Hand-over note, after visiting the switch builder.

They need a hot-swap fan tray for an eight-slot data-centre switch. Three trays stand side by side, long side upright, in the back of the chassis. They draw air through it into the hot aisle and are changed while the switch runs.

**Business:** 4,000 a year, factory cost €260 at most. We fold sheet metal and assemble electronics; our largest press gives 200 t, and we have no welder to spare.

**Cooling:** each tray removes 2,000 W at 15 K rise, with any one fan stopped and 100 Pa lost in the chassis. Exhaust reaches 55 °C. Supply is 12 V, 25 A at most.

**Handling:** 5 kg at most. One person swaps it without tools in three minutes. Insertion stays under 100 N; each of two grips takes a 250 N pull. No vent opening exceeds 5 mm. Plugging in must not disturb the live supply. The front shows locate, fan and fabric status.

**The bay**, in mm from the opening's centre on the chassis mounting face:
- Slot 145 wide, 445 long. The front may be 485 long and stand 45 forward. Fabric cards begin 115 behind.
- Each end has two tracks, 34 either side of centre, for strips 24 wide and 1.5 thick with their outer faces 221.2 out.
- M4 threads: 230 out, 44 either side.
- Holes for 5.5 mm locating pins: 230 out, one on centre, the other 10 aside so that the tray fits one way only.
- A floating power socket at the offset hole's end, 196 out and 26 to the opposite side. It meets its plug 100.6 behind, has four 30 A blades and eight signals, and mates at 36 N.
- Earthing spring fingers at the four corners: 218 out, 62.4 aside, 10 behind. They need bare metal.

---

## What the heat and the hands ask for

At 55 °C air weighs about 1.08 kg/m³, so the flow is 2,000 / (1.08 × 1,005 × 15) = 0.123 m³/s, or 123 l/s. It must hold with one fan dead and 100 Pa lost in the chassis. That calls for pressure as well as free flow.

The hardest mechanical case is a jammed tray with both grips pulled: 2 × 250 = 500 N. The weight, at most 5 kg or 49 N, is small beside it.

## Filling a 145 mm slot with fans

| Question | Chosen | Weighed | Why it loses |
|---|---|---|---|
| Fan size | three of 120 mm | 140 mm | leaves 2.5 mm a side in the slot; a 1 mm wall leaves 1.5 mm for a 5.5 mm lead |
| | | four of 92 mm | 22% less frame area; a fifth needs 460 mm of a 445 mm slot |
| Fan type | counter-rotating, 76 deep | single rotor, 38 deep | a stopped rotor leaves a third of the bank open to backflow with nothing running behind it |
| Fan seat | separate bulkhead | back of the front plate | grip screws and lamps need the room that the frames would take |
| Box | shell, front and two loose side walls | long sides folded with the shell | fan leads could not be plugged in once the fans are inside |
| Grips | slanted 45° | straight across | feet 117 apart leave 89 mm of straight rod |
| | | lengthwise on the centreline | feet pull on the middle of the perforated sheet |

The fans set the width: 120 + two lead lanes of 6.5 + two walls of 1 = 135 mm. At a pitch of 130 they leave 42.8 mm free at one end, where the controller and its plug go.

Each fan draws 7.2 A, so three draw 21.6 A. Their rated free flow is 3 × 300 = 900 CFM, or 425 l/s.

## Letting air out but not back

The bulkhead closes the space round the fan frames. Without it, exhaust would return through the lead lanes and the controller end. It stands 13.8 mm behind the front plate, which makes room for grip screws and lamps.

Front and rear grilles are honeycombs, 3.8 mm across flats at a pitch of 5. Corner to corner a hole is 3.8 / cos 30° = 4.4 mm, and the field is (3.8 / 5)² = 58% open. The rear has 2,142 holes of 12.5 mm², about 26,800 mm². The three fan annuli need 3 × π/4 × (116² − 54²) = 24,800 mm², so the guard is no narrower than the fans.

Punching that guard in one stroke takes 2,142 × 13.2 mm × 1.2 mm × 300 N/mm² = 10 MN, about 1,000 t. We have 200 t. The grilles therefore go on a turret punch with cluster tools.

## Carrying 500 N from the grips to the rails

Each grip is an 8 mm aluminium rod with feet 165 mm apart. A hand 80 mm wide pulling 250 N, with the feet taken as free to turn, gives 125 × (82.5 − 20) = 7,810 N·mm. Over a section modulus of 50.3 mm³ that is 155 MPa, against about 170 MPa yield. The slant brings all four feet 58 mm off centre, next to the front plate's folded lips. A 2 mm backing plate under each screw spreads the pull towards the lip.

The end flanges alone would be poor carriers. With 250 N at each end on a 17 mm lever, a 1.2 × 123 mm flange sees 250 × 17 / 29.5 = 144 MPa, close to yield. So the lips are also clamped between side walls and bulkhead by three screws a side. If these six take the whole pull, each sees 500 / 6 = 83 N.

## Finding the bay, then the socket

Four hat-section rails carry the tray. Their noses narrow from 24 to 17.5 mm over the last 11.5 mm, to find the tracks. Two stainless pins then centre the tray. They stand 19.8 mm behind the mounting flange, while the plug's pocket is only 11 mm deep, so the pins engage first. The offset pin keys the tray.

In the plug the return touches first, supply and signals 1.5 mm later, and a sense contact 2 mm after those. The controller is to keep the fans off until the sense contact closes, then ramp the rail up; its circuit isn't in the model yet. On the way out that contact parts first. The plug is screwed through the board to posts on the end plate, so the mating force bypasses the solder.

Four sprung captive screws hold the tray. Released, their tips lie flush with the back of the flange. Slotted, dimpled tabs at the corners give the bay's spring fingers bare zinc.

## What 4,000 trays pay for

Galvanised steel keeps the tray at 4.4 kg, inside the limit, so aluminium sheet would add cost for a saving nobody needs. The metal pieces are screwed, riveted or clinched together; nothing is welded.

| Piece | Material | Process | What it asks |
|---|---|---|---|
| Shell, bulkhead | galvanised steel 1.2 | turret punch, brake | one 1 mm bend radius; drawn, tapped collars |
| Faceplate | galvanised steel 1.2 | same, front powder coated | webs one thickness wide; contact faces masked |
| Side walls, 8,000 | DC01 steel 1.0 | progressive die, zinc | shallow countersinks, open hems |
| Rails, 16,000 | DC01 steel 1.5 | progressive die, tumble, zinc | flat between bends; rounded corners |
| Backing plates, 16,000 | DC01 steel 2.0 | compound die, tumble, zinc | rounded corners |
| Guide pins, 8,000 | stainless 304 | cold heading | collar and stub in one |
| Handles, 8,000 | aluminium 6063-T6 | bent soft, aged, tapped, anodised | threads clear of bends |
| Two boards | FR4 | etched, machine placed | heavy copper for 21.6 A on the controller |

Bought parts are the fans, blind-mate plug, captive screws, light pipes, standoffs, grommet, lead saddles, rivets and screws.

## Building it while the sides are open

1. Press standoffs into the shell, rivet on the rails, and screw in the controller with its plug.
2. Fit fans, lamp board, grommet and saddles to the bulkhead.
3. Slide this bank into the shell, plug in the leads from the open sides, and screw the near end plate to the bulkhead. The far end keeps 0.6 mm of play so that the bank slides in.
4. Fit pins, captive screws, light pipes and handles to the faceplate; screw it to the shell flanges.
5. Screw on both side walls.

## Check against the brief

| Target | Verdict |
|---|---|
| Slot 145 × 445 | met: 135 wide, 442.4 over the rails |
| Front 485 long, 45 forward | met: 478 and 37.4 |
| Fabric cards 115 behind | met: 101.6 |
| Tracks, threads, pins, socket, earthing | met in position: rails 34 aside, 221.2 out; screws 44 and 230; pins 230 out, on centre and 10 aside; plug 196.2 out, 26 opposite, 100.6 behind; earthing dimples 218.2 out, 62.4 aside, 10.1 behind; to be tried in a chassis gauge |
| 5 kg | met: 4.4 kg |
| 25 A at 12 V | met: 21.6 A |
| Vent openings up to 5 mm | met: 4.4 mm at the corners |
| 2,000 W, one fan stopped | to be tested; estimated 111 l/s at 140 Pa in the chassis, so 123 l/s at 100 Pa seems within reach |
| 250 N on each grip | to be tested; handle at 155 of 170 MPa |
| Insertion under 100 N | to be tested; estimated 66 N, as the plug lies off centre |
| Tool-free, three minutes | no tool needed; time to be tested, with four knobs of seven turns |
| Live supply undisturbed | to be tested |
| Three status signals | met: three light pipes |
| 55 °C exhaust | to be tested; the rotor fuses have the least margin |
| €260 | not costed; stock fans, steel sheet, turret-punched grilles and small repeated parts from dies serve it; part prices, work time and tooling shares must be summed before release |

Three of the open points may call for a change:
- **Cooling reserve:** with one fan fully dead, cooling depends on a chassis of low resistance. If the tray falls short of 123 l/s at 100 Pa, it needs backflow flaps or stronger fans.
- **Rotor fuses:** each rotor is to have its own 7 A fuse, not yet drawn. Hot, it bears an estimated 5 A, against about 4.5 A for the fast rotor, so the margin is thin. Measure the rotor's current hot, and fit a larger fuse if wires and board can bear it.
- **Case threads:** where a collar is chamfered for a screw head, only about three pitches of M3 thread remain. Stripping trials must set the tightening torque; if it is too low to clamp, the collars must grow.

design.py (build123d, millimetres) builds the pieces and their assembly, and ends with product, the parts list, where each made piece names the folder of its shop programs. Its other words: bodies: what moves as one, the first standing still; joins: how the copies of a body hold; joints: a tree, each at 0 in the pose drawn; flexible: thin and springy; stops: copies that meet at the end of a range; cables: drawn only; order: each copy with the way it comes from, and how far; show: about six seconds of the product at work; set: formed after fitting; hosted: borne by the machine named in part_of; part_of: the larger machine; yearly: how many are made in a year; spec: the ratings, loads, sizes and flows of such a product; tools: tool points with their payload.

FILE: design.py
"""Hot-swap fan tray of an eight-slot switch: three counter-rotating fans in a folded steel box with slanted handles."""
from math import cos, radians, sin

from build123d import *


# The pieces are drawn in the tray's frame: X along it, Y across it, Z from the face to the rear.
WIDTH, DEPTH = 135, 104
LENGTH = 430  # over the end plates, with the handles equally far from both
END = LENGTH / 2
T, R = 1.2, 1  # sheet and inside bend radius of shell, faceplate and bulkhead
BEND = R + T
SIDES = (-1, 1)

# Side walls
WALL_T, HEM_R = 1, 0.5  # open hem
HEM_H = 2 * (HEM_R + WALL_T)
WALL_OVER, WALL_FRONT = 5, 2
WALL_END, WALL_REAR = END + WALL_OVER - HEM_H / 2, DEPTH - HEM_H / 2  # where the folds begin
HEM_LEG, CORNER_HEM, MITRE_GAP = 3, 14, 0.3
HEM_NOTCH, SLOT_PLAY = 10, 0.3
INNER = WIDTH / 2 - WALL_T  # what lies under a wall reaches this far
FLAT = INNER - BEND

# Faceplate
EAR, EAR_HALF, EAR_NECK, EAR_R = 24, 66, 3, 1.5
LIP, LIP_END = 12, END - 4  # floats between side wall and bulkhead until the screws clamp it
EAR_X = END + 15  # line of the captive screws and guide pins
KNOB_Y = 44
PIN_Y = {-1: 0, 1: 10}  # the far pin stands off centre and keys the tray
VENT_PITCH, VENT_ROWS = 5, 28  # honeycomb with webs of one thickness
FIELD_END = END - 4.5
FOOT_LAND, LAMP_LAND, NAME_LAND = (26, 24), (26, 21), (10, 42)
NAME_AT = (-END + 22, -43)

# Shell: inlet guard and both end plates
FLANGE, FLANGE_HALF = 22, 61.5
SHELL_HALF = FLAT - 0.5  # clear of the corner hems
EARTH_TAB, EARTH_OUT, EARTH_Y = (4.5, 21), 5, 64.1
EARTH_SLOT, EARTH_SLOT_Y = (7.5, 17.5), 60.5
PIP_D, PIP_H, PIP_OUT = 1.6, 0.5, 3.2
SCREW_TABS = (23.5, 51.5), (64, 82)
TAB_LENGTH = 15
TONGUE_Z, TONGUE_W = 57.75, 7.5
REAR_LIP, REAR_LIP_END = 11.5, END - 25
KNOB_CLEAR, PIN_CLEAR = 7, 9.5

# Case screws, countersunk M3 in drawn and tapped collars
M3, M4, M4_CLEAR = 3, 4, 4.5
SINK_D, SINK_HOLE = 6.3, 4.85  # ISO 15065
SUNK_HEAD, SUNK_HEAD_H = 5.5, 1.15  # ISO 7046 head, undercut
COLLAR_H = 1.2  # with the sheet, as high as an M3 nut
HEAD_PLAY = 0.25  # under a head, so that it clamps the outer sheet and never lands on the inner one
MOUTH = {t: SINK_D - 2 * (t - HEAD_PLAY) for t in (T, WALL_T)}  # of a hole under a countersunk sheet of that thickness
CASE_SCREW_L, FLANGE_SCREW_L = 5, 4
END_SCREW_Y, END_SCREW_Z = (-54, -6, 54), 8
TAB_SCREW_X, TAB_SCREW_Z = END - 9, (30, 76)
SIDE_SCREW_X, FRONT_SCREW_Z = (-144, 0, 144), 6.8
REAR_SCREW_Z = 97.5  # clear of the bend
FLANGE_SCREW_X, FLANGE_SCREW_Y = END + 17, 56
PIN_SCREW = 10  # a screw on each side of a guide pin passes its load into the flange

# Rails
RAIL_T, RAIL_R = 1.5, 0.8
RAIL_L, RAIL_W, RAIL_GAP = 77.5, 24, 9
RAIL_H = 6.2  # a thickness of flat between the bends
RAIL_TAPER, RAIL_NOSE, RAIL_CORNER = 11.5, 17.5, 1
RAIL_Y, RAIL_Z = 34, DEPTH - RAIL_L
RIVET_AT, RIVET_D, RIVET_HOLE = (6.5, 69), 3.2, 3.4

# Guide pins
PIN_D, PIN_L, PIN_TIP, PIN_NOSE = 5.5, 21, 4, 2.5
PIN_COLLAR, PIN_COLLAR_H = 8, 1
STUB_D, STUB_HOLE, STUB_HEAD, STUB_HEAD_H = 4, 4.1, 6, 0.8

# Handles
ROD_D, HANDLE_SPAN, HANDLE_RISE, HANDLE_R = 8, 165, 31, 14
HANDLE_X, HANDLE_SLANT = 144, 45
HANDLE_THREAD, HANDLE_SCREW_L = 8.5, 10
BACKING, BACKING_T, BACKING_R = (20, 16), 2, 2  # spreads the pull of a foot; its long edge lies along the lip
BACKING_EDGE = 5.5

# Captive screws, M4
KNOB_D, KNOB_H, KNOB_LIFT, KNOB_RIBS = 12.5, 7.3, 6, 30
FERRULE_D, FERRULE_H, FERRULE_HOLE = 7.6, 6.5, 6.4
KNOB_PITCH, KNOB_TURNS = 0.7, 7  # into the chassis

# Fans and bulkhead: fan 120, holes on a square of 104.8
FAN, FAN_DEPTH, FAN_HOLES = 120, 76, 104.8
FAN_PITCH = 130
FAN_X = [-END + 66 + i * FAN_PITCH for i in range(3)]
FAN_BORE, HUB_D, SHAFT_D, STATOR = 116, 54, 4, (27, 43)
OPENING_D, OPENING_FLATS = 135, 118
TAPPING_D, TAPPING_L, TAPPING_CLEAR = 4.8, 16, 5.2  # through the bulkhead into the corner ribs
PAN_FRONT, PAN_EDGE, PAN_PLAY = 15, 2.3, 0.3
PAN_ENDS = (T - END, END - T - 0.6)  # screwed to the near end plate and free of the far one
PAN_END_EDGE, PAN_NOTCH = T + BACKING_T + 0.5, (BACKING[0] + 3, 2.5)  # over the backing plates
PAN_Y, FAN_Z = INNER - T - PAN_PLAY, PAN_FRONT + T
SADDLE_X, SADDLE_Y = [x + FAN_PITCH / 2 for x in FAN_X], 58  # one after each fan
SADDLE_LOOP, SADDLE_HOLE = (8, 25), 4.8

# Lamps
LAMP_X, LAMP_Y, LAMP_PITCH = SADDLE_X[1], 24, 4.5
LAMP_LAND_AT = (LAMP_X, 20)
PIPE_D, PIPE_L, PIPE_HOLE = 3, 6.4, 2.9  # drawn round; its crush ribs reach 3.1
BOARD_T, BOARD_R, BOARD_HOLE, STANDOFF_D = 1.6, 2, 3.2, 4.2
LAMP_BOARD, LAMP_BOARD_HOLES, LAMP_STANDOFF = (46, 16), (-11, 10), 6  # about the lamps
LAMP_SOCKET = -19.5
GROMMET_AT, GROMMET_HOLE = (LAMP_X, -56.5), 8  # between the corners of two fans; the bare hole passes the lamp plug

# Controller, on the far end plate: u toward the rear, v across
BOARD, BOARD_Y, BOARD_Z, STANDOFF = (74, 92), -14, 58, 10
BOARD_HOLES = [(-32, -41), (-32, 41), (28, 41)]
FAN_SOCKETS = [-19.5 + i * 17.5 for i in range(3)]  # along the edge that faces the open side
PEG_D, PEG_APART, PEG_V = 3, 4.7, 41.3  # of the Micro-Fit 3.0 sockets
LAMP_HEADER = (-16, -41)

# Blind-mate header of the PwrBlade kind: four blades and eight signal pins between two guide pockets
PLUG_AT, PLUG_W, PLUG_H, PLUG_L = (27, -12), 54, 14.5, 24  # about the middle of its tails
PLUG_MOUTH = DEPTH - 1 - BOARD_Z  # sunk in the rear face
PLUG_ROOM, PLUG_EAR, PLUG_SCREW_L = (32, 10, 11), (10, 9.5, 4), 10
GUIDE_V, GUIDE_D, GATHER = 21.5, 4, 2
GRID, BLADE_PITCH, BLADE, SIGNAL_PIN = 2.54, 6.35, (1.6, 8), 0.64
FIRST, SECOND, LAST = 2, 3.5, 5.5  # tips behind the mouth: return; supply and signals; sense
TAIL_D, TAIL_HOLE, WINDOW_PLAY = 0.8, 1, 1
BLADES = [(2 * BLADE_PITCH, SECOND), (BLADE_PITCH, SECOND), (-BLADE_PITCH, FIRST), (-2 * BLADE_PITCH, FIRST)]
PIN_GRID = [((row - 1.5) * GRID, s * GRID / 2) for s in SIDES for row in range(4)]
CONTACT_TAILS = [[(u, v + across) for u, v in PIN_GRID] for across, _ in BLADES] + [[pin] for pin in PIN_GRID]
PLUG_TAILS = [(PLUG_AT[0] + u, PLUG_AT[1] + v) for tails in CONTACT_TAILS for u, v in tails]
PLUG_SCREWS = [(PLUG_AT[0], PLUG_AT[1] + s * GUIDE_V) for s in SIDES]
WINDOW_AT = (END - STANDOFF - BOARD_T - PLUG_H / 2, BOARD_Y + PLUG_AT[1])
WINDOW = (PLUG_H + 2 * WINDOW_PLAY, PLUG_W + 2 * WINDOW_PLAY)


def seat(origin, out, x_dir=None):
    """A place on a face, with its z pointing out of that face."""
    return Location(Plane(origin, x_dir=x_dir, z_dir=out))


FRONT, REAR = (0, 0, -1), (0, 0, 1)
HANDLES = [Location((e * HANDLE_X, 0, 0), HANDLE_SLANT) for e in SIDES]
FEET = [(e * HANDLE_X + s * HANDLE_SPAN / 2 * cos(radians(HANDLE_SLANT)), s * HANDLE_SPAN / 2 * sin(radians(HANDLE_SLANT)))
        for e in SIDES for s in SIDES]
KNOBS = [(e * EAR_X, s * KNOB_Y) for e in SIDES for s in SIDES]
PINS = [(e * EAR_X, PIN_Y[e]) for e in SIDES]
LAMPS = [(LAMP_X + i * LAMP_PITCH, LAMP_Y) for i in (-1, 0, 1)]
FACE_HOLES = [(FERRULE_HOLE, KNOBS), (STUB_HOLE, PINS), (M4_CLEAR, FEET), (PIPE_HOLE, LAMPS)]
BACKINGS = [Location((x, y, T), 0 if y > 0 else 180) for x, y in FEET]
FAN_SCREWS = [(x + e * FAN_HOLES / 2, s * FAN_HOLES / 2) for x in FAN_X for e in SIDES for s in SIDES]
SADDLES = [(x, SADDLE_Y) for x in SADDLE_X] + [(SADDLE_X[-1], -SADDLE_Y)]
PAN_HOLES = [(TAPPING_CLEAR, FAN_SCREWS), (GROMMET_HOLE, [GROMMET_AT]), (SADDLE_HOLE, SADDLES)]
RAILS = [seat((e * END, s * RAIL_Y, RAIL_Z), (e, 0, 0), (0, e, 0)) for e in SIDES for s in SIDES]
RIVETS = [rail * Pos(0, y, RAIL_T) for rail in RAILS for y in RIVET_AT]
WALLS = [seat((0, s * WIDTH / 2, 0), (0, -s, 0), (s, 0, 0)) for s in SIDES]
END_SCREWS = [seat((-END, y, END_SCREW_Z), (-1, 0, 0)) for y in END_SCREW_Y]
FLANGE_HOLES = [(e * FLANGE_SCREW_X, s * FLANGE_SCREW_Y) for e in SIDES for s in SIDES] + [(x, y + s * PIN_SCREW) for x, y in PINS for s in SIDES]
FLANGE_SCREWS = [seat((x, y, 2 * T), REAR) for x, y in FLANGE_HOLES]
TAB_HOLES = [(e * TAB_SCREW_X, z) for e in SIDES for z in TAB_SCREW_Z]
FRONT_HOLES = [(x, FRONT_SCREW_Z) for x in SIDE_SCREW_X]
REAR_HOLES = [(x, REAR_SCREW_Z) for x in SIDE_SCREW_X]
WALL_HOLES = TAB_HOLES + FRONT_HOLES + REAR_HOLES
CONTROLLER = seat((END - STANDOFF, BOARD_Y, BOARD_Z), (-1, 0, 0), REAR)
LAMP_PANEL = seat((LAMP_X, LAMP_Y, FAN_Z - LAMP_STANDOFF), FRONT, (0, 1, 0))
BOARD_POSTS = [CONTROLLER * Pos(u, v, -STANDOFF) for u, v in BOARD_HOLES + PLUG_SCREWS]
LAMP_POSTS = [LAMP_PANEL * Pos(u, 0, -LAMP_STANDOFF) for u in LAMP_BOARD_HOLES]
UP, DOWN = (Align.CENTER, Align.CENTER, Align.MIN), (Align.CENTER, Align.CENTER, Align.MAX)


def wall_seats(holes):
    return [seat((x, s * WIDTH / 2, z), (0, s, 0)) for s in SIDES for x, z in holes]


def honeycomb(x_to, lands=()):
    """Centres of the vent holes, in staggered rows, less those on a land."""
    count = int(END / VENT_PITCH) + 1
    grid = [((i + j % 2 / 2) * VENT_PITCH, (j - (VENT_ROWS - 1) / 2) * VENT_PITCH * cos(radians(30)))
            for j in range(VENT_ROWS) for i in range(-count, count)]
    return [(x, y) for x, y in grid if -FIELD_END <= x - VENT_PITCH / 2 and x + VENT_PITCH / 2 <= x_to
            and not any(abs(x - u) < l / 2 and abs(y - v) < w / 2 for (u, v), (l, w) in lands)]


LANDS = [*[(foot, FOOT_LAND) for foot in FEET], (LAMP_LAND_AT, LAMP_LAND), (NAME_AT, NAME_LAND)]
OUTLET = honeycomb(FIELD_END, LANDS)
INLET = honeycomb(FAN_X[-1] + FAN_PITCH / 2)


def perforate(part, z, holes):
    """Hexagonal holes through the main sheet of a piece, set into its two faces as inner wires."""
    with BuildPart() as cell:
        with BuildSketch(Plane.XY.offset(z)):
            RegularPolygon((VENT_PITCH - T) / 2, 6, major_radius=False, rotation=30)
        extrude(amount=T)
    low, *flats, high = cell.faces().sort_by(Axis.Z)
    places = [Pos(x, y) for x, y in holes]
    *rest, one, other = part.faces().sort_by(SortBy.AREA)
    skins = [Face(skin.outer_wire(), [*skin.inner_wires(), *[rim.outer_wire().moved(place) for place in places]])
             for skin, rim in zip(ShapeList([one, other]).sort_by(Axis.Z), (low, high))]
    return Part([Solid(Shell(rest + skins + [flat.moved(place) for place in places for flat in flats]))])


def section(*points, t=T, r=R):
    """The section of a bent sheet, from the corners of its middle line."""
    with BuildSketch() as sheet:
        with BuildLine():
            FilletPolyline(*points, radius=r + t / 2)
        trace(line_width=t)
    return sheet.sketch


def countersinks(seats, t=T):
    with Locations(*seats):
        CounterSinkHole(SINK_HOLE / 2, SINK_D / 2, t, 90)


def collars(seats, under):
    """Drawn and tapped collars in a sheet that lies so far under the screws' seats."""
    with Locations(*[place * Pos(0, 0, -under) for place in seats]):
        Cylinder((M3 + T) / 2, T + COLLAR_H, align=DOWN)
        Hole(M3 / 2, T + COLLAR_H)


def mouths(seats, under):
    """Chamfers for the heads, in collars that lie right under a countersunk sheet."""
    with Locations(*[place * Pos(0, 0, -under) for place in seats]):
        CounterSinkHole(M3 / 2, MOUTH[under] / 2, T, 90)


def make_faceplate():
    """A channel with a mounting ear at each end."""
    with BuildPart() as faceplate:
        with BuildSketch(Plane.YZ):
            y = INNER - T / 2
            add(section((-y, LIP), (-y, T / 2), (y, T / 2), (y, LIP)))
        extrude(amount=LIP_END, both=True)
        with BuildSketch():
            Rectangle(2 * (END + EAR_NECK), 2 * FLAT)
            with GridLocations(LENGTH + EAR + EAR_NECK, 0, 2, 1):
                RectangleRounded(EAR - EAR_NECK, 2 * EAR_HALF, EAR_R)
        extrude(amount=T)
        collars(FLANGE_SCREWS, T)
        mouths(FLANGE_SCREWS, T)
        with Locations(*wall_seats(FRONT_HOLES)):
            Hole(MOUTH[WALL_T] / 2, WALL_T + T)
        for d, places in FACE_HOLES:
            with Locations(*places):
                Hole(d / 2, T)
    return perforate(faceplate.part, 0, OUTLET)


def make_shell():
    """The inlet guard, with an end plate folded forward at each end."""
    with BuildPart() as end_plate:
        x = END - T / 2
        # Mounting flange, plate and half of the guard
        with BuildSketch(Plane.XZ):
            add(section((END + FLANGE, 1.5 * T), (x, 1.5 * T), (x, SCREW_TABS[0][0])))
        extrude(amount=FLANGE_HALF, both=True)
        fillet(end_plate.edges().filter_by(Axis.Z).group_by(Axis.X)[-1], EAR_R)
        with BuildSketch(Plane.XZ):
            add(section((x, SCREW_TABS[0][0]), (x, DEPTH - T / 2), (0, DEPTH - T / 2)))
        extrude(amount=SHELL_HALF, both=True)
        # Tongues that locate the side walls, and tabs for their screws
        with Locations((x, 0, TONGUE_Z)):
            Box(T, WIDTH, TONGUE_W)
        y = INNER - T / 2
        for z0, z1 in SCREW_TABS:
            with BuildSketch(Plane.XY.offset(z0)):
                add(section((END - TAB_LENGTH, -y), (x, -y), (x, y), (END - TAB_LENGTH, y)))
            extrude(amount=z1 - z0)
        # Slotted earth tabs, each with a pip: rigid, bare lands for the spring fingers of the bay
        y = EARTH_Y - T / 2
        with BuildSketch(Plane.XY.offset(EARTH_TAB[0])):
            add(section((END + EARTH_OUT, -y), (x, -y), (x, y), (END + EARTH_OUT, y)))
        extrude(amount=EARTH_TAB[1] - EARTH_TAB[0])
        z = sum(EARTH_SLOT) / 2
        with Locations(*[(END + R, s * (EARTH_SLOT_Y + EARTH_Y) / 2, z) for s in SIDES]):
            Box(BEND, EARTH_Y - EARTH_SLOT_Y, EARTH_SLOT[1] - EARTH_SLOT[0], align=(Align.MAX, Align.CENTER, Align.CENTER), mode=Mode.SUBTRACT)
        with Locations(*[seat((END + PIP_OUT, s * EARTH_Y, z), (0, -s, 0)) for s in SIDES]):
            Cylinder(PIP_D / 2, T + PIP_H, align=UP)
            Hole(PIP_D / 2, PIP_H)
    with BuildPart() as shell:
        add(end_plate.part)
        mirror(about=Plane.YZ)
        with BuildSketch(Plane.YZ):
            y, z = INNER - T / 2, DEPTH - T / 2
            add(section((-y, DEPTH - REAR_LIP), (-y, z), (y, z), (y, DEPTH - REAR_LIP)))
        extrude(amount=REAR_LIP_END, both=True)
        collars(wall_seats(TAB_HOLES + REAR_HOLES), WALL_T)
        mouths(wall_seats(TAB_HOLES + REAR_HOLES), WALL_T)
        countersinks(END_SCREWS + FLANGE_SCREWS)
        with Locations(*RIVETS):
            Hole(RIVET_HOLE / 2, RAIL_T + T)
        with Locations(*BOARD_POSTS):
            Hole(STANDOFF_D / 2, T)
        with BuildSketch(Plane.XY.offset(T)):
            with Locations(*KNOBS):
                Circle(KNOB_CLEAR / 2)
            with Locations(*PINS):
                Circle(PIN_CLEAR / 2)
        extrude(amount=T, mode=Mode.SUBTRACT)
        with Locations((*WINDOW_AT, DEPTH)):
            Box(*WINDOW, T, align=DOWN, mode=Mode.SUBTRACT)
    return perforate(shell.part, DEPTH - T, INLET)


def make_bulkhead():
    """A pan that carries the fans and ties the near end plate, faceplate and side walls together."""
    with BuildPart() as bulkhead:
        (near, far), y, z = PAN_ENDS, PAN_Y - T / 2, PAN_FRONT + T / 2
        with BuildSketch(Plane.YZ.offset(near + BEND)):
            add(section((-y, PAN_EDGE), (-y, z), (y, z), (y, PAN_EDGE)))
        extrude(amount=far - near - 2 * BEND)
        with Locations(*[(u, 0, PAN_EDGE) for u, _ in FEET]):
            Box(PAN_NOTCH[0], WIDTH, PAN_NOTCH[1], align=UP, mode=Mode.SUBTRACT)
        with BuildSketch(Plane.XZ):
            x0, x1 = near + T / 2, far - T / 2
            add(section((x0, PAN_END_EDGE), (x0, z), (x1, z), (x1, PAN_END_EDGE)))
        extrude(amount=PAN_Y - BEND, both=True)
        with BuildSketch(Plane.XY.offset(PAN_FRONT)):
            with Locations(*[(x, 0) for x in FAN_X]):
                Rectangle(OPENING_FLATS, OPENING_FLATS)
                Circle(OPENING_D / 2, mode=Mode.INTERSECT)
            for d, places in PAN_HOLES:
                with Locations(*places):
                    Circle(d / 2)
        extrude(amount=T, mode=Mode.SUBTRACT)
        collars(END_SCREWS, T)
        mouths(END_SCREWS, T)
        collars(wall_seats(FRONT_HOLES), WIDTH / 2 - PAN_Y)
        with Locations(*LAMP_POSTS):
            Hole(STANDOFF_D / 2, T)
    return bulkhead.part


def make_side_wall():
    """Lies with its outer face down; y runs from the face to the rear."""
    with BuildSketch() as hem:
        with Locations((0, HEM_H / 2)):
            Circle(HEM_H / 2)
            Circle(HEM_R, mode=Mode.SUBTRACT)
        split(bisect_by=Plane.YZ)
        with Locations((0, HEM_H)):
            Rectangle(HEM_LEG, WALL_T, align=Align.MAX)
    with BuildPart() as wall:
        with Locations((0, WALL_FRONT)):
            Box(WALL_END, WALL_REAR - WALL_FRONT, WALL_T, align=Align.MIN)
        for y0, y1 in (WALL_FRONT, TONGUE_Z - HEM_NOTCH / 2), (TONGUE_Z + HEM_NOTCH / 2, WALL_REAR):
            extrude(Plane.XZ * Pos(WALL_END, 0, -y1) * hem.sketch, y1 - y0, (0, -1, 0))
        extrude(Plane.YZ * Pos(WALL_REAR, 0, WALL_END) * hem.sketch, CORNER_HEM, (-1, 0, 0))
        with Locations((WALL_END, WALL_REAR, HEM_H)):
            Box(4 * HEM_LEG, MITRE_GAP, WALL_T, rotation=(0, 0, 45), align=DOWN, mode=Mode.SUBTRACT)
        with Locations((END - T / 2, TONGUE_Z)):
            Box(T + 2 * SLOT_PLAY, TONGUE_W + 2 * SLOT_PLAY, WALL_T, align=UP, mode=Mode.SUBTRACT)
        mirror(about=Plane.YZ)
        countersinks([seat((x, y, 0), FRONT) for x, y in WALL_HOLES], WALL_T)
    return wall.part


def make_rail():
    """A hat section that stands on its crown; the nose points to +y."""
    with BuildPart() as rail:
        x, low, high = (RAIL_GAP + RAIL_T) / 2, RAIL_T / 2, RAIL_H - RAIL_T / 2
        with BuildSketch(Plane.XZ):
            add(section((-RAIL_W / 2, high), (-x, high), (-x, low), (x, low), (x, high), (RAIL_W / 2, high), t=RAIL_T, r=RAIL_R))
        extrude(amount=-RAIL_L)
        with BuildSketch() as plan:
            half = [(RAIL_W / 2, 0), (RAIL_W / 2, RAIL_L - RAIL_TAPER), (RAIL_NOSE / 2, RAIL_L)]
            Polygon(*half, *[(-x, y) for x, y in reversed(half)], align=None)
            fillet(plan.vertices(), RAIL_CORNER)
        extrude(amount=RAIL_H, mode=Mode.INTERSECT)
        with Locations(*[(0, y, RAIL_T) for y in RIVET_AT]):
            Hole(RIVET_HOLE / 2)
    return rail.part


def make_guide_pin(riveted=True):
    """Its collar bears on the back of the faceplate at z = 0; the stub is riveted over in front."""
    with BuildPart() as pin:
        Cylinder(PIN_D / 2, PIN_L, align=UP)
        chamfer(pin.edges().sort_by(Axis.Z)[-1], PIN_NOSE, (PIN_D - PIN_TIP) / 2, reference=pin.faces().filter_by(GeomType.CYLINDER)[0])
        Cylinder(PIN_COLLAR / 2, PIN_COLLAR_H, align=UP)
        Cylinder(STUB_D / 2, T, align=DOWN)
        with Locations((0, 0, -T)):
            if riveted:
                Cylinder(STUB_HEAD / 2, STUB_HEAD_H, align=DOWN)
            else:
                Cylinder(STUB_D / 2, STUB_HEAD_H * (STUB_HEAD / STUB_D) ** 2, align=DOWN)
    return pin.part

def make_handle():
    x = HANDLE_SPAN / 2
    with BuildPart() as handle:
        with BuildLine(Plane.XZ):
            FilletPolyline((-x, 0), (-x, -HANDLE_RISE), (x, -HANDLE_RISE), (x, 0), radius=HANDLE_R)
        with BuildSketch():
            with Locations((-x, 0)):
                Circle(ROD_D / 2)
        sweep()
        with GridLocations(HANDLE_SPAN, 0, 2, 1):
            Hole(M4 / 2, HANDLE_THREAD)
    return handle.part


def make_backing_plate():
    with BuildPart() as plate:
        with BuildSketch():
            with Locations((0, BACKING_EDGE - BACKING[1] / 2)):
                RectangleRounded(*BACKING, BACKING_R)
            Circle(M4_CLEAR / 2, mode=Mode.SUBTRACT)
        extrude(amount=BACKING_T)
    return plate.part


def make_controller():
    with BuildPart() as board:
        with BuildSketch():
            RectangleRounded(*BOARD, BOARD_R)
            pegs = [(u + s * PEG_APART / 2, PEG_V) for u in FAN_SOCKETS for s in SIDES]
            for d, places in (BOARD_HOLE, BOARD_HOLES + PLUG_SCREWS), (TAIL_HOLE, PLUG_TAILS), (PEG_D, pegs):
                with Locations(*places):
                    Circle(d / 2, mode=Mode.SUBTRACT)
        extrude(amount=BOARD_T)
    return board.part


def make_lamp_board():
    with BuildPart() as board:
        with BuildSketch():
            RectangleRounded(*LAMP_BOARD, BOARD_R)
            with Locations(*[(u, 0) for u in LAMP_BOARD_HOLES]):
                Circle(BOARD_HOLE / 2, mode=Mode.SUBTRACT)
        extrude(amount=BOARD_T)
    return board.part


# Bought parts

def make_fan_frame():
    """The outlet face lies at z = 0; three vanes carry both motors."""
    with BuildPart() as frame:
        for z, thick in (0, 10), (STATOR[0], STATOR[1] - STATOR[0]), (FAN_DEPTH - 10, 10):
            with BuildSketch(Plane.XY.offset(z)):
                RectangleRounded(FAN, FAN, 6)
            extrude(amount=thick)
        Cylinder(FAN / 2 - 0.2, FAN_DEPTH, align=UP)
        Hole(FAN_BORE / 2, FAN_DEPTH)
        with GridLocations(FAN_HOLES, FAN_HOLES, 2, 2):
            Cylinder(5, FAN_DEPTH, align=UP)
            Hole(4.3 / 2, FAN_DEPTH)
        with BuildSketch(Plane.XY.offset(STATOR[0])):
            Circle(HUB_D / 2)
            with PolarLocations((FAN_BORE + HUB_D) / 4, 3, 60):
                Rectangle((FAN_BORE - HUB_D) / 2 + 2, 3)
            Circle(SHAFT_D / 2 + 0.03, mode=Mode.SUBTRACT)
        extrude(amount=STATOR[1] - STATOR[0])
    return frame.part


def make_rotor(length, blades, twist):
    """Its hub rises from z = 0; the shaft enters the motor below."""
    with BuildPart() as rotor:
        Cylinder(HUB_D / 2, length, align=UP)
        fillet(rotor.edges().sort_by(Axis.Z)[-1], 3)
        with BuildSketch(Plane.XY.offset(1), mode=Mode.PRIVATE) as root:
            with Locations(((FAN_BORE + HUB_D) / 4 - 1, 0)):
                Rectangle((FAN_BORE - HUB_D) / 2, 3)
        with PolarLocations(0, blades):
            add(Solid.extrude_linear_with_rotation(root.sketch.face(), (0, 0, 0), (0, 0, length - 5), twist))
        Cylinder(SHAFT_D / 2, 1.8, align=DOWN)
    return rotor.part


def make_outlet_rotor():
    return make_rotor(STATOR[0] - 2, 5, 52)


def make_inlet_rotor():
    return make_rotor(FAN_DEPTH - STATOR[1] - 2, 7, -48)


def cross_recess(z, width, depth):
    with BuildSketch(Plane.XZ, mode=Mode.PRIVATE) as wing:
        Polygon((-width / 2, 0), (-width / 5, -depth), (width / 5, -depth), (width / 2, 0), align=None)
    slot = extrude(Plane.XZ * wing.sketch_local, width / 8, both=True, mode=Mode.PRIVATE)
    with Locations((0, 0, z)), PolarLocations(0, 2, 0, 180):
        add(slot, mode=Mode.SUBTRACT)


def make_retainer():
    with BuildPart() as retainer:
        Cylinder(FERRULE_D / 2, FERRULE_H, align=DOWN)
        Cylinder(FERRULE_HOLE / 2, T - 0.1, align=UP)
        Hole(M4 / 2 + 0.05, FERRULE_H)
        with Locations((0, 0, T)):
            Hole(2.7, T + FERRULE_H - 1)
    return retainer.part


def make_knob_screw():
    """Sprung back in its retainer, the tip flush with the flange."""
    crown = FERRULE_H + KNOB_TURNS * KNOB_PITCH
    with BuildPart() as screw:
        with Locations((0, 0, -KNOB_LIFT)):
            Cylinder(KNOB_D / 2, KNOB_H, align=DOWN)
            chamfer(screw.edges().filter_by(GeomType.CIRCLE), 0.8)
            with PolarLocations(KNOB_D / 2, KNOB_RIBS):
                Box(0.6, 0.6, KNOB_H, rotation=(0, 0, 45), align=DOWN, mode=Mode.SUBTRACT)
            Hole(FERRULE_D / 2 + 0.1, crown - KNOB_LIFT)
        with Locations((0, 0, -crown)):
            Cylinder(M4 / 2, crown + 2 * T, align=UP)
        with Locations((0, 0, 1 - FERRULE_H)):
            Cylinder(2.6, 0.8, align=UP)
        cross_recess(-KNOB_LIFT - KNOB_H, 5, 1.2)
    return screw.part


def make_sunk_screw(length):
    with BuildPart() as screw:
        Cone(SINK_D / 2 - SUNK_HEAD_H, SINK_D / 2, SUNK_HEAD_H, align=DOWN)
        Cylinder(SUNK_HEAD / 2, SUNK_HEAD_H, align=DOWN, mode=Mode.INTERSECT)
        Cylinder(M3 / 2, length, align=DOWN)
        cross_recess(0, M3, 1.4)
    return screw.part


def make_pan_screw(d, length):
    head, high = {M3: (5.6, 2.4), M4: (8, 3.1), TAPPING_D: (9.1, 4)}[d]
    with BuildPart() as screw:
        Cylinder(head / 2, high, align=UP)
        fillet(screw.edges().sort_by(Axis.Z)[-1], high / 2)
        Cylinder(d / 2, length, align=DOWN)
        cross_recess(high, d, high / 2)
    return screw.part


def make_rivet():
    """A blind rivet as set through rail and end plate."""
    grip = RAIL_T + T
    with BuildPart() as rivet:
        Cylinder(3.1, 1.1, align=UP)
        fillet(rivet.edges().sort_by(Axis.Z)[-1], 0.8)
        Cylinder(RIVET_D / 2, grip + 3.2, align=DOWN)
        with Locations((0, 0, -grip)):
            Cylinder(2.3, 2, align=DOWN)
        Hole(1.1, 2)
    return rivet.part


def make_standoff(length):
    with BuildPart() as standoff:
        Cylinder(STANDOFF_D / 2, length, align=UP)
        Hole(M3 / 2, length)
    return standoff.part


def make_light_pipe():
    with BuildPart() as pipe:
        Cylinder(PIPE_D / 2, PIPE_L, align=UP)
        Cylinder(PIPE_D / 2 + 0.2, 0.6, align=DOWN)
    return pipe.part


def make_grommet():
    with BuildPart() as grommet:
        Cylinder(GROMMET_HOLE / 2, T, align=UP)
        with Locations((0, 0, -1.5), (0, 0, T)):
            Cylinder(GROMMET_HOLE / 2 + 1, 1.5, align=UP)
        Hole(2.5, 5)
        Box(GROMMET_HOLE, 0.2, 10, align=(Align.MIN, Align.CENTER, Align.CENTER), mode=Mode.SUBTRACT)  # opens to go round the lead
    return grommet.part


def make_saddle():
    """A loop for the leads on z = 0; its split barb snaps through the sheet below."""
    with BuildPart() as saddle:
        # The loop has a gate that lets the leads in; drawn shut
        with BuildSketch(Plane.XZ):
            RectangleRounded(SADDLE_LOOP[0] + 3, SADDLE_LOOP[1] + 4, 1.5, align=(Align.CENTER, Align.MIN))
            with Locations((0, 2.5)):
                RectangleRounded(*SADDLE_LOOP, 1, align=(Align.CENTER, Align.MIN), mode=Mode.SUBTRACT)
        extrude(amount=2.5, both=True)
        with BuildSketch(Plane.XZ):
            Polygon((1, 0), (1, -6), (1.6, -6), (SADDLE_HOLE / 2 + 0.4, -T), (2.1, -T), (2.1, 0), align=None)
            mirror(about=Plane.YZ)
        extrude(amount=1, both=True)
    return saddle.part


def make_plug():
    """Right-angle header in the controller's frame; its pockets gather the guide posts of the chassis's floating socket."""
    back, (wide, high, deep) = PLUG_MOUTH - PLUG_L, PLUG_ROOM
    mouth = Plane((PLUG_MOUTH, PLUG_AT[1], BOARD_T + PLUG_H / 2), (0, 1, 0), (1, 0, 0))
    contacts = [((v, 0), BLADE, tip) for v, tip in BLADES]
    contacts += [((v, -u), (SIGNAL_PIN, SIGNAL_PIN), LAST if (u, v) == PIN_GRID[-1] else SECOND) for u, v in PIN_GRID]
    with BuildPart() as plug:
        with Locations(mouth):
            Box(PLUG_W, PLUG_H, PLUG_L, align=DOWN)
            Box(wide, high, deep, align=DOWN, mode=Mode.SUBTRACT)
        chamfer(plug.faces().sort_by(Axis.X)[-1].inner_wires()[0].edges(), 1)
        with Locations(mouth), GridLocations(2 * GUIDE_V, 0, 2, 1):
            CounterSinkHole(GUIDE_D / 2, GUIDE_D / 2 + GATHER, deep, 60)
        for place, size, tip in contacts:
            with Locations(mouth * Pos(*place, -deep)):
                Box(*size, deep - tip, align=UP)
        # Ears for the screws that pass the mating force into the end plate
        with Locations((back + PLUG_EAR[0] / 2, PLUG_AT[1], BOARD_T + PLUG_EAR[2])), GridLocations(0, PLUG_W - PLUG_EAR[1], 1, 2):
            Box(*PLUG_EAR[:2], PLUG_H, align=UP, mode=Mode.SUBTRACT)
        with Locations(*PLUG_SCREWS):
            Hole(BOARD_HOLE / 2)
        with Locations(*[(u, v, BOARD_T) for u, v in PLUG_TAILS]):
            Cylinder(TAIL_D / 2, BOARD_T + 1.5, align=DOWN)
    return plug.part


TRAY = seat((0, 0, WIDTH / 2), (1, 0, 0), (0, 1, 0))

if __name__ == "__main__":
    wall, rail, pin, handle, backing = make_side_wall(), make_rail(), make_guide_pin(), make_handle(), make_backing_plate()
    frame, outlet_rotor, inlet_rotor = make_fan_frame(), make_outlet_rotor(), make_inlet_rotor()
    retainer, knob_screw, rivet, pipe = make_retainer(), make_knob_screw(), make_rivet(), make_light_pipe()
    case_screw, flange_screw = make_sunk_screw(CASE_SCREW_L), make_sunk_screw(FLANGE_SCREW_L)
    tapping_screw, handle_screw, board_screw = make_pan_screw(TAPPING_D, TAPPING_L), make_pan_screw(M4, HANDLE_SCREW_L), make_pan_screw(M3, 6)
    board_post, lamp_post = make_standoff(STANDOFF), make_standoff(LAMP_STANDOFF)
    saddle, plug_screw = make_saddle(), make_pan_screw(M3, PLUG_SCREW_L)
    assembly = Compound(children=[
        TRAY * make_shell(),  # Shell-1
        TRAY * make_faceplate(),  # Faceplate-1
        TRAY * make_bulkhead(),  # Bulkhead-1
        *[TRAY * place * wall for place in WALLS],  # Side wall
        *[TRAY * place * rail for place in RAILS],  # Rail
        *[TRAY * place * rivet for place in RIVETS],  # Rivet
        *[TRAY * Pos(x, y, T) * pin for x, y in PINS],  # Guide pin
        *[TRAY * place * handle for place in HANDLES],  # Handle
        *[TRAY * place * backing for place in BACKINGS],  # Backing plate
        *[TRAY * place * Pos(0, 0, BACKING_T) * handle_screw for place in BACKINGS],  # Handle screw
        *[TRAY * Pos(x, y) * retainer for x, y in KNOBS],  # Retainer
        *[TRAY * Pos(x, y) * knob_screw for x, y in KNOBS],  # Thumb screw
        *[TRAY * Pos(x, y) * pipe for x, y in LAMPS],  # Light pipe
        *[TRAY * Pos(x, 0, FAN_Z) * frame for x in FAN_X],  # Fan frame
        *[TRAY * seat((x, 0, FAN_Z + STATOR[0] - 1), FRONT) * outlet_rotor for x in FAN_X],  # Outlet rotor
        *[TRAY * Pos(x, 0, FAN_Z + STATOR[1] + 1) * inlet_rotor for x in FAN_X],  # Inlet rotor
        *[TRAY * seat((x, y, PAN_FRONT), FRONT) * tapping_screw for x, y in FAN_SCREWS],  # Tapping screw
        TRAY * Pos(*GROMMET_AT, PAN_FRONT) * make_grommet(),  # Grommet-1
        *[TRAY * Location((x, y, FAN_Z), 90) * saddle for x, y in SADDLES],  # Wire saddle
        *[TRAY * place * board_post for place in BOARD_POSTS],  # Controller standoff
        *[TRAY * place * lamp_post for place in LAMP_POSTS],  # Lamp standoff
        TRAY * CONTROLLER * make_controller(),  # Controller board-1
        TRAY * CONTROLLER * make_plug(),  # Blind-mate plug-1
        *[TRAY * CONTROLLER * Pos(u, v, BOARD_T + PLUG_EAR[2]) * plug_screw for u, v in PLUG_SCREWS],  # Plug screw
        TRAY * LAMP_PANEL * make_lamp_board(),  # Lamp board-1
        *[TRAY * CONTROLLER * Pos(u, v, BOARD_T) * board_screw for u, v in BOARD_HOLES],  # Board screw
        *[TRAY * LAMP_PANEL * Pos(u, 0, BOARD_T) * board_screw for u in LAMP_BOARD_HOLES],  # Board screw
        *[TRAY * place * case_screw for place in END_SCREWS + wall_seats(WALL_HOLES)],  # Case screw
        *[TRAY * place * flange_screw for place in FLANGE_SCREWS],  # Flange screw
    ])


def at(x, y, z):
    """A point of the tray's frame in the product's."""
    return [z, x, y + WIDTH / 2]


def way(x, y, z):
    return [z, x, y]


def copies(name, first, last):
    return [f"{name}-{n}" for n in range(first, last + 1)]


def put(names, x, y, z, travel):
    return {"put": names, "from": way(x, y, z), "travel": travel}


def lead(d, start, s, lane, end):
    """Runs in its own lane between the fans and side wall s, through the saddle after each fan."""
    beside, held = (FAN / 2 + INNER) / 2, SADDLE_Y + (SADDLE_LOOP[0] - d) / 2
    run = [point for x, after in zip(FAN_X, SADDLE_X) for point in ((x - FAN / 3, beside), (x + FAN / 3, beside), (after, held))]
    points = [*start, *[((x, s * y, lane), (1, 0, 0)) for x, y in run if x > start[-1][0][0]], *end]
    return {"d": d, "finish": "black rubber", "through": [["frame", at(*point), way(*heading)] for point, heading in points]}


def sunk_screw(length):
    return {"bought": f"countersunk cross-recess screw M3 x {length}, undercut head, thread lock", "material": "steel", "finish": "zinc steel",
            "threads": [{"male": True, "d": M3, "pitch": 0.5, "from": [0, 0, -SUNK_HEAD_H], "to": [0, 0, -length]}]}


GALVANISED = {"material": "galvanised steel DX51D", "finish": "zinc steel"}
FAN_UNIT = {"bought": "counter-rotating fan 120 x 76 12 V 86 W 300 CFM 480 Pa, frame and impellers UL 94 V-0", "material": "PBT-GF30 V0", "finish": "black plastic"}
CAPTIVE = {"bought": "captive panel screw M4, spring loaded, knurled knob, self-clinching", "material": "steel", "finish": "nickel"}
ROTORS = {f"{kind} {n}": (f"{kind.capitalize()} rotor-{n}", x) for n, x in enumerate(FAN_X, 1) for kind in ("inlet", "outlet")}
SCREWS = {f"screw {n}": (f"Thumb screw-{n}", place) for n, place in enumerate(KNOBS, 1)}
LAMP_LEAD_Z, BOARD_FACE = FAN_Z - LAMP_STANDOFF - BOARD_T - 1.5, END - STANDOFF - BOARD_T
LANES = [FAN_Z + 13 + i * 5.6 for i in range(3)]

product = {
    "name": "Hot-swap fan tray for a modular switch chassis",
    "yearly": 4000,
    "part_of": "modular data-centre switch",
    "pieces": {
        "Shell": {"folder": "shell", **GALVANISED},
        "Faceplate": {"folder": "faceplate", "material": "galvanised steel DX51D", "finish": "#b9bbbc paint"},
        "Bulkhead": {"folder": "bulkhead", **GALVANISED},
        "Side wall": {"folder": "side_wall", "material": "steel DC01", "finish": "zinc steel"},
        "Rail": {"folder": "rail", "material": "steel DC01", "finish": "zinc steel"},
        "Guide pin": {"folder": "guide_pin", "material": "stainless steel 304", "finish": "stainless steel", "set": True},
        "Handle": {"folder": "handle", "material": "aluminium 6063-T6", "finish": "aluminium"},
        "Backing plate": {"folder": "backing_plate", "material": "steel DC01", "finish": "zinc steel"},
        "Controller board": {"folder": "controller_board", "material": "FR4", "finish": "green"},
        "Lamp board": {"folder": "lamp_board", "material": "FR4", "finish": "green"},
        "Fan frame": {**FAN_UNIT, "grams": 430},
        "Inlet rotor": {**FAN_UNIT, "grams": 130},
        "Outlet rotor": {**FAN_UNIT, "grams": 110},
        "Retainer": CAPTIVE,
        "Thumb screw": {**CAPTIVE, "hosted": True, "threads": [{"male": True, "d": M4, "pitch": KNOB_PITCH, "from": [0, 0, -3], "to": [0, 0, 2 * T]}]},
        "Blind-mate plug": {"bought": "blind-mate power blade header, 4 blades of 30 A and 8 signals, right angle, earth first, sense last, mates at 36 N",
                            "material": "PA6-GF30 V0", "finish": "black plastic", "grams": 25},
        "Light pipe": {"bought": f"press-in light pipe {PIPE_D} x {PIPE_L} with crush ribs", "material": "PC", "finish": "clear"},
        "Grommet": {"bought": "split rubber grommet 8 x 5", "material": "rubber", "finish": "black rubber"},
        "Wire saddle": {"bought": "snap-in wire saddle 8 x 25", "material": "PA6 V0", "finish": "white plastic", "flexible": True},
        "Rivet": {"bought": "blind rivet 3.2 x 6, dome head, ISO 15979", "material": "steel", "finish": "zinc steel", "set": True},
        "Case screw": sunk_screw(CASE_SCREW_L),
        "Flange screw": sunk_screw(FLANGE_SCREW_L),
        "Tapping screw": {"bought": f"TAPPING {TAPPING_D}x{TAPPING_L}"},
        "Handle screw": {"bought": f"ISO7045 M4x{HANDLE_SCREW_L} thread lock"},
        "Board screw": {"bought": "ISO7045 M3x6 thread lock"},
        "Plug screw": {"bought": f"ISO7045 M3x{PLUG_SCREW_L} thread lock"},
        "Controller standoff": {"bought": f"STANDOFF M3x{STANDOFF}"},
        "Lamp standoff": {"bought": f"STANDOFF M3x{LAMP_STANDOFF}"},
    },
    "bodies": {"frame": [], **{name: [copy] for name, (copy, _) in (ROTORS | SCREWS).items()}},
    "joins": [
        # Retainers and standoffs are clinched: the sheet flows into a groove in their shanks
        *[[name, "Faceplate-1", "press"] for name in copies("Retainer", 1, 4) + copies("Light pipe", 1, 3)],
        *[[name, "Faceplate-1", "stake"] for name in copies("Guide pin", 1, 2)],
        *[[name, "Shell-1", "press"] for name in copies("Controller standoff", 1, 5)],
        *[[name, "Bulkhead-1", "press"] for name in copies("Lamp standoff", 1, 2)],
        ["Blind-mate plug-1", "Controller board-1", "solder"],
        *[[name, "Bulkhead-1", "snap"] for name in copies("Wire saddle", 1, 4)],
    ],
    "joints": [
        *[{"name": name, "type": "hinge", "on": "frame", "moves": name, "at": at(x, 0, FAN_Z + STATOR[0]), "axis": way(*REAR)}
          for name, (_, x) in ROTORS.items()],
        # A knob slides freely against its spring; the pitch is that of the nut in the chassis
        *[{"name": name, "type": "screw", "on": "frame", "moves": name, "at": at(*place, 0), "axis": way(*REAR),
           "pitch": KNOB_PITCH, "range": [0, 360 * KNOB_TURNS], "hosted": True} for name, (_, place) in SCREWS.items()],
    ],
    "stops": [{"joint": f"screw {n}", "at": angle, "between": [f"Thumb screw-{n}", f"Retainer-{n}"]}
              for n in range(1, 5) for angle in (0, 360 * KNOB_TURNS)],
    # Sleeved wires, eight to a fan and six to the lamps; their plugs aren't drawn
    "cables": [
        *[lead(5.5, [((x + 10, FAN / 2, FAN_Z + STATOR[0] + 4), (2, 1, 0))], 1, lane,
               [((BOARD_FACE - 4, BOARD_Y + BOARD[1] / 2 + out, BOARD_Z + u), (0, -1, 0)) for out in (8, 0)])
          for x, lane, u in zip(FAN_X, LANES, FAN_SOCKETS)],
        lead(2.5, [((LAMP_X, LAMP_Y + LAMP_SOCKET - 2.5, LAMP_LEAD_Z), (0, -1, 0)), ((LAMP_X, GROMMET_AT[1] + 10, LAMP_LEAD_Z), (0, -1, 0)),
                   ((*GROMMET_AT, FAN_Z), REAR), ((LAMP_X + 6, -FAN / 2 - 2, LANES[0]), (2, -1, 0))], -1, LANES[0],
             [((BOARD_FACE - 4, BOARD_Y + LAMP_HEADER[1], BOARD_Z + LAMP_HEADER[0]), (1, 0, 0))]),
    ],
    "order": [
        {"put": ["Shell-1"]},
        put(copies("Controller standoff", 1, 5), 1, 0, 0, 15),
        put(copies("Rail", 1, 2), -1, 0, 0, 30), put(copies("Rivet", 1, 4), -1, 0, 0, 30),
        put(copies("Rail", 3, 4), 1, 0, 0, 30), put(copies("Rivet", 5, 8), 1, 0, 0, 30),
        {"group": "controller", "steps": [{"put": ["Controller board-1"]}, put(["Blind-mate plug-1"], -1, 0, 0, 20)]},
        put(["@controller"], *FRONT, 120),
        put(copies("Plug screw", 1, 2), -1, 0, 0, 25), put(copies("Board screw", 1, 3), -1, 0, 0, 20),
        {"group": "fan bank", "steps": [
            {"put": ["Bulkhead-1"]},
            put(copies("Lamp standoff", 1, 2), *REAR, 15), put(["Grommet-1"], *REAR, 15), put(copies("Wire saddle", 1, 4), *REAR, 15),
            *[put([f"Fan frame-{n}", f"Inlet rotor-{n}", f"Outlet rotor-{n}"], *REAR, 30) for n in (1, 2, 3)],
            put(copies("Tapping screw", 1, 12), *FRONT, 25),
            put(["Lamp board-1"], *FRONT, 20), put(copies("Board screw", 4, 5), *FRONT, 20)]},
        put(["@fan bank"], *FRONT, 110),  # the leads are then plugged straight in from the open sides
        put(copies("Case screw", 1, 3), -1, 0, 0, 35),
        {"group": "face", "steps": [
            {"put": ["Faceplate-1"]},
            put(copies("Guide pin", 1, 2), *REAR, 20),
            *[put([f"Retainer-{n}", f"Thumb screw-{n}"], *FRONT, 15) for n in range(1, 5)],
            put(copies("Light pipe", 1, 3), *FRONT, 15),
            put(copies("Handle", 1, 2), *FRONT, 20), put(copies("Backing plate", 1, 4), *REAR, 20), put(copies("Handle screw", 1, 4), *REAR, 25)]},
        put(["@face"], *FRONT, 40),
        put(copies("Flange screw", 1, 8), *REAR, 20),
        put(["Side wall-1"], 0, -1, 0, 20), put(copies("Case screw", 4, 13), 0, -1, 0, 15),
        put(["Side wall-2"], 0, 1, 0, 20), put(copies("Case screw", 14, 23), 0, 1, 0, 15),
    ],
    "show": [
        {"move": {name: 360 * KNOB_TURNS for name in SCREWS}, "seconds": 2},
        {"light": True, "seconds": 0.5},
        {"move": {name: -2340 if "inlet" in name else 1440 for name in ROTORS}, "seconds": 4, "steady": True},
    ],

    "spec": {
        "volts": 12, "watts": 260, "grams": 4400, "rpm": 6200, "ambient": 55, "celsius": [-20, 60],
        "mates": [["Bulkhead-1", "fan 120 seat"], ["Fan frame-1", "fan 120"]],
        "swap": {"pull": way(*FRONT), "grip": "Handle-1", "release": "screw 1", "tools": False, "undo": copies("Thumb screw", 1, 4)},
        "air": {"in": way(*REAR), "watts": 2000, "rise": 15},
        "loads": [{"on": name, "newtons": 250, "way": way(*FRONT)} for name in copies("Handle", 1, 2)],
    },
}
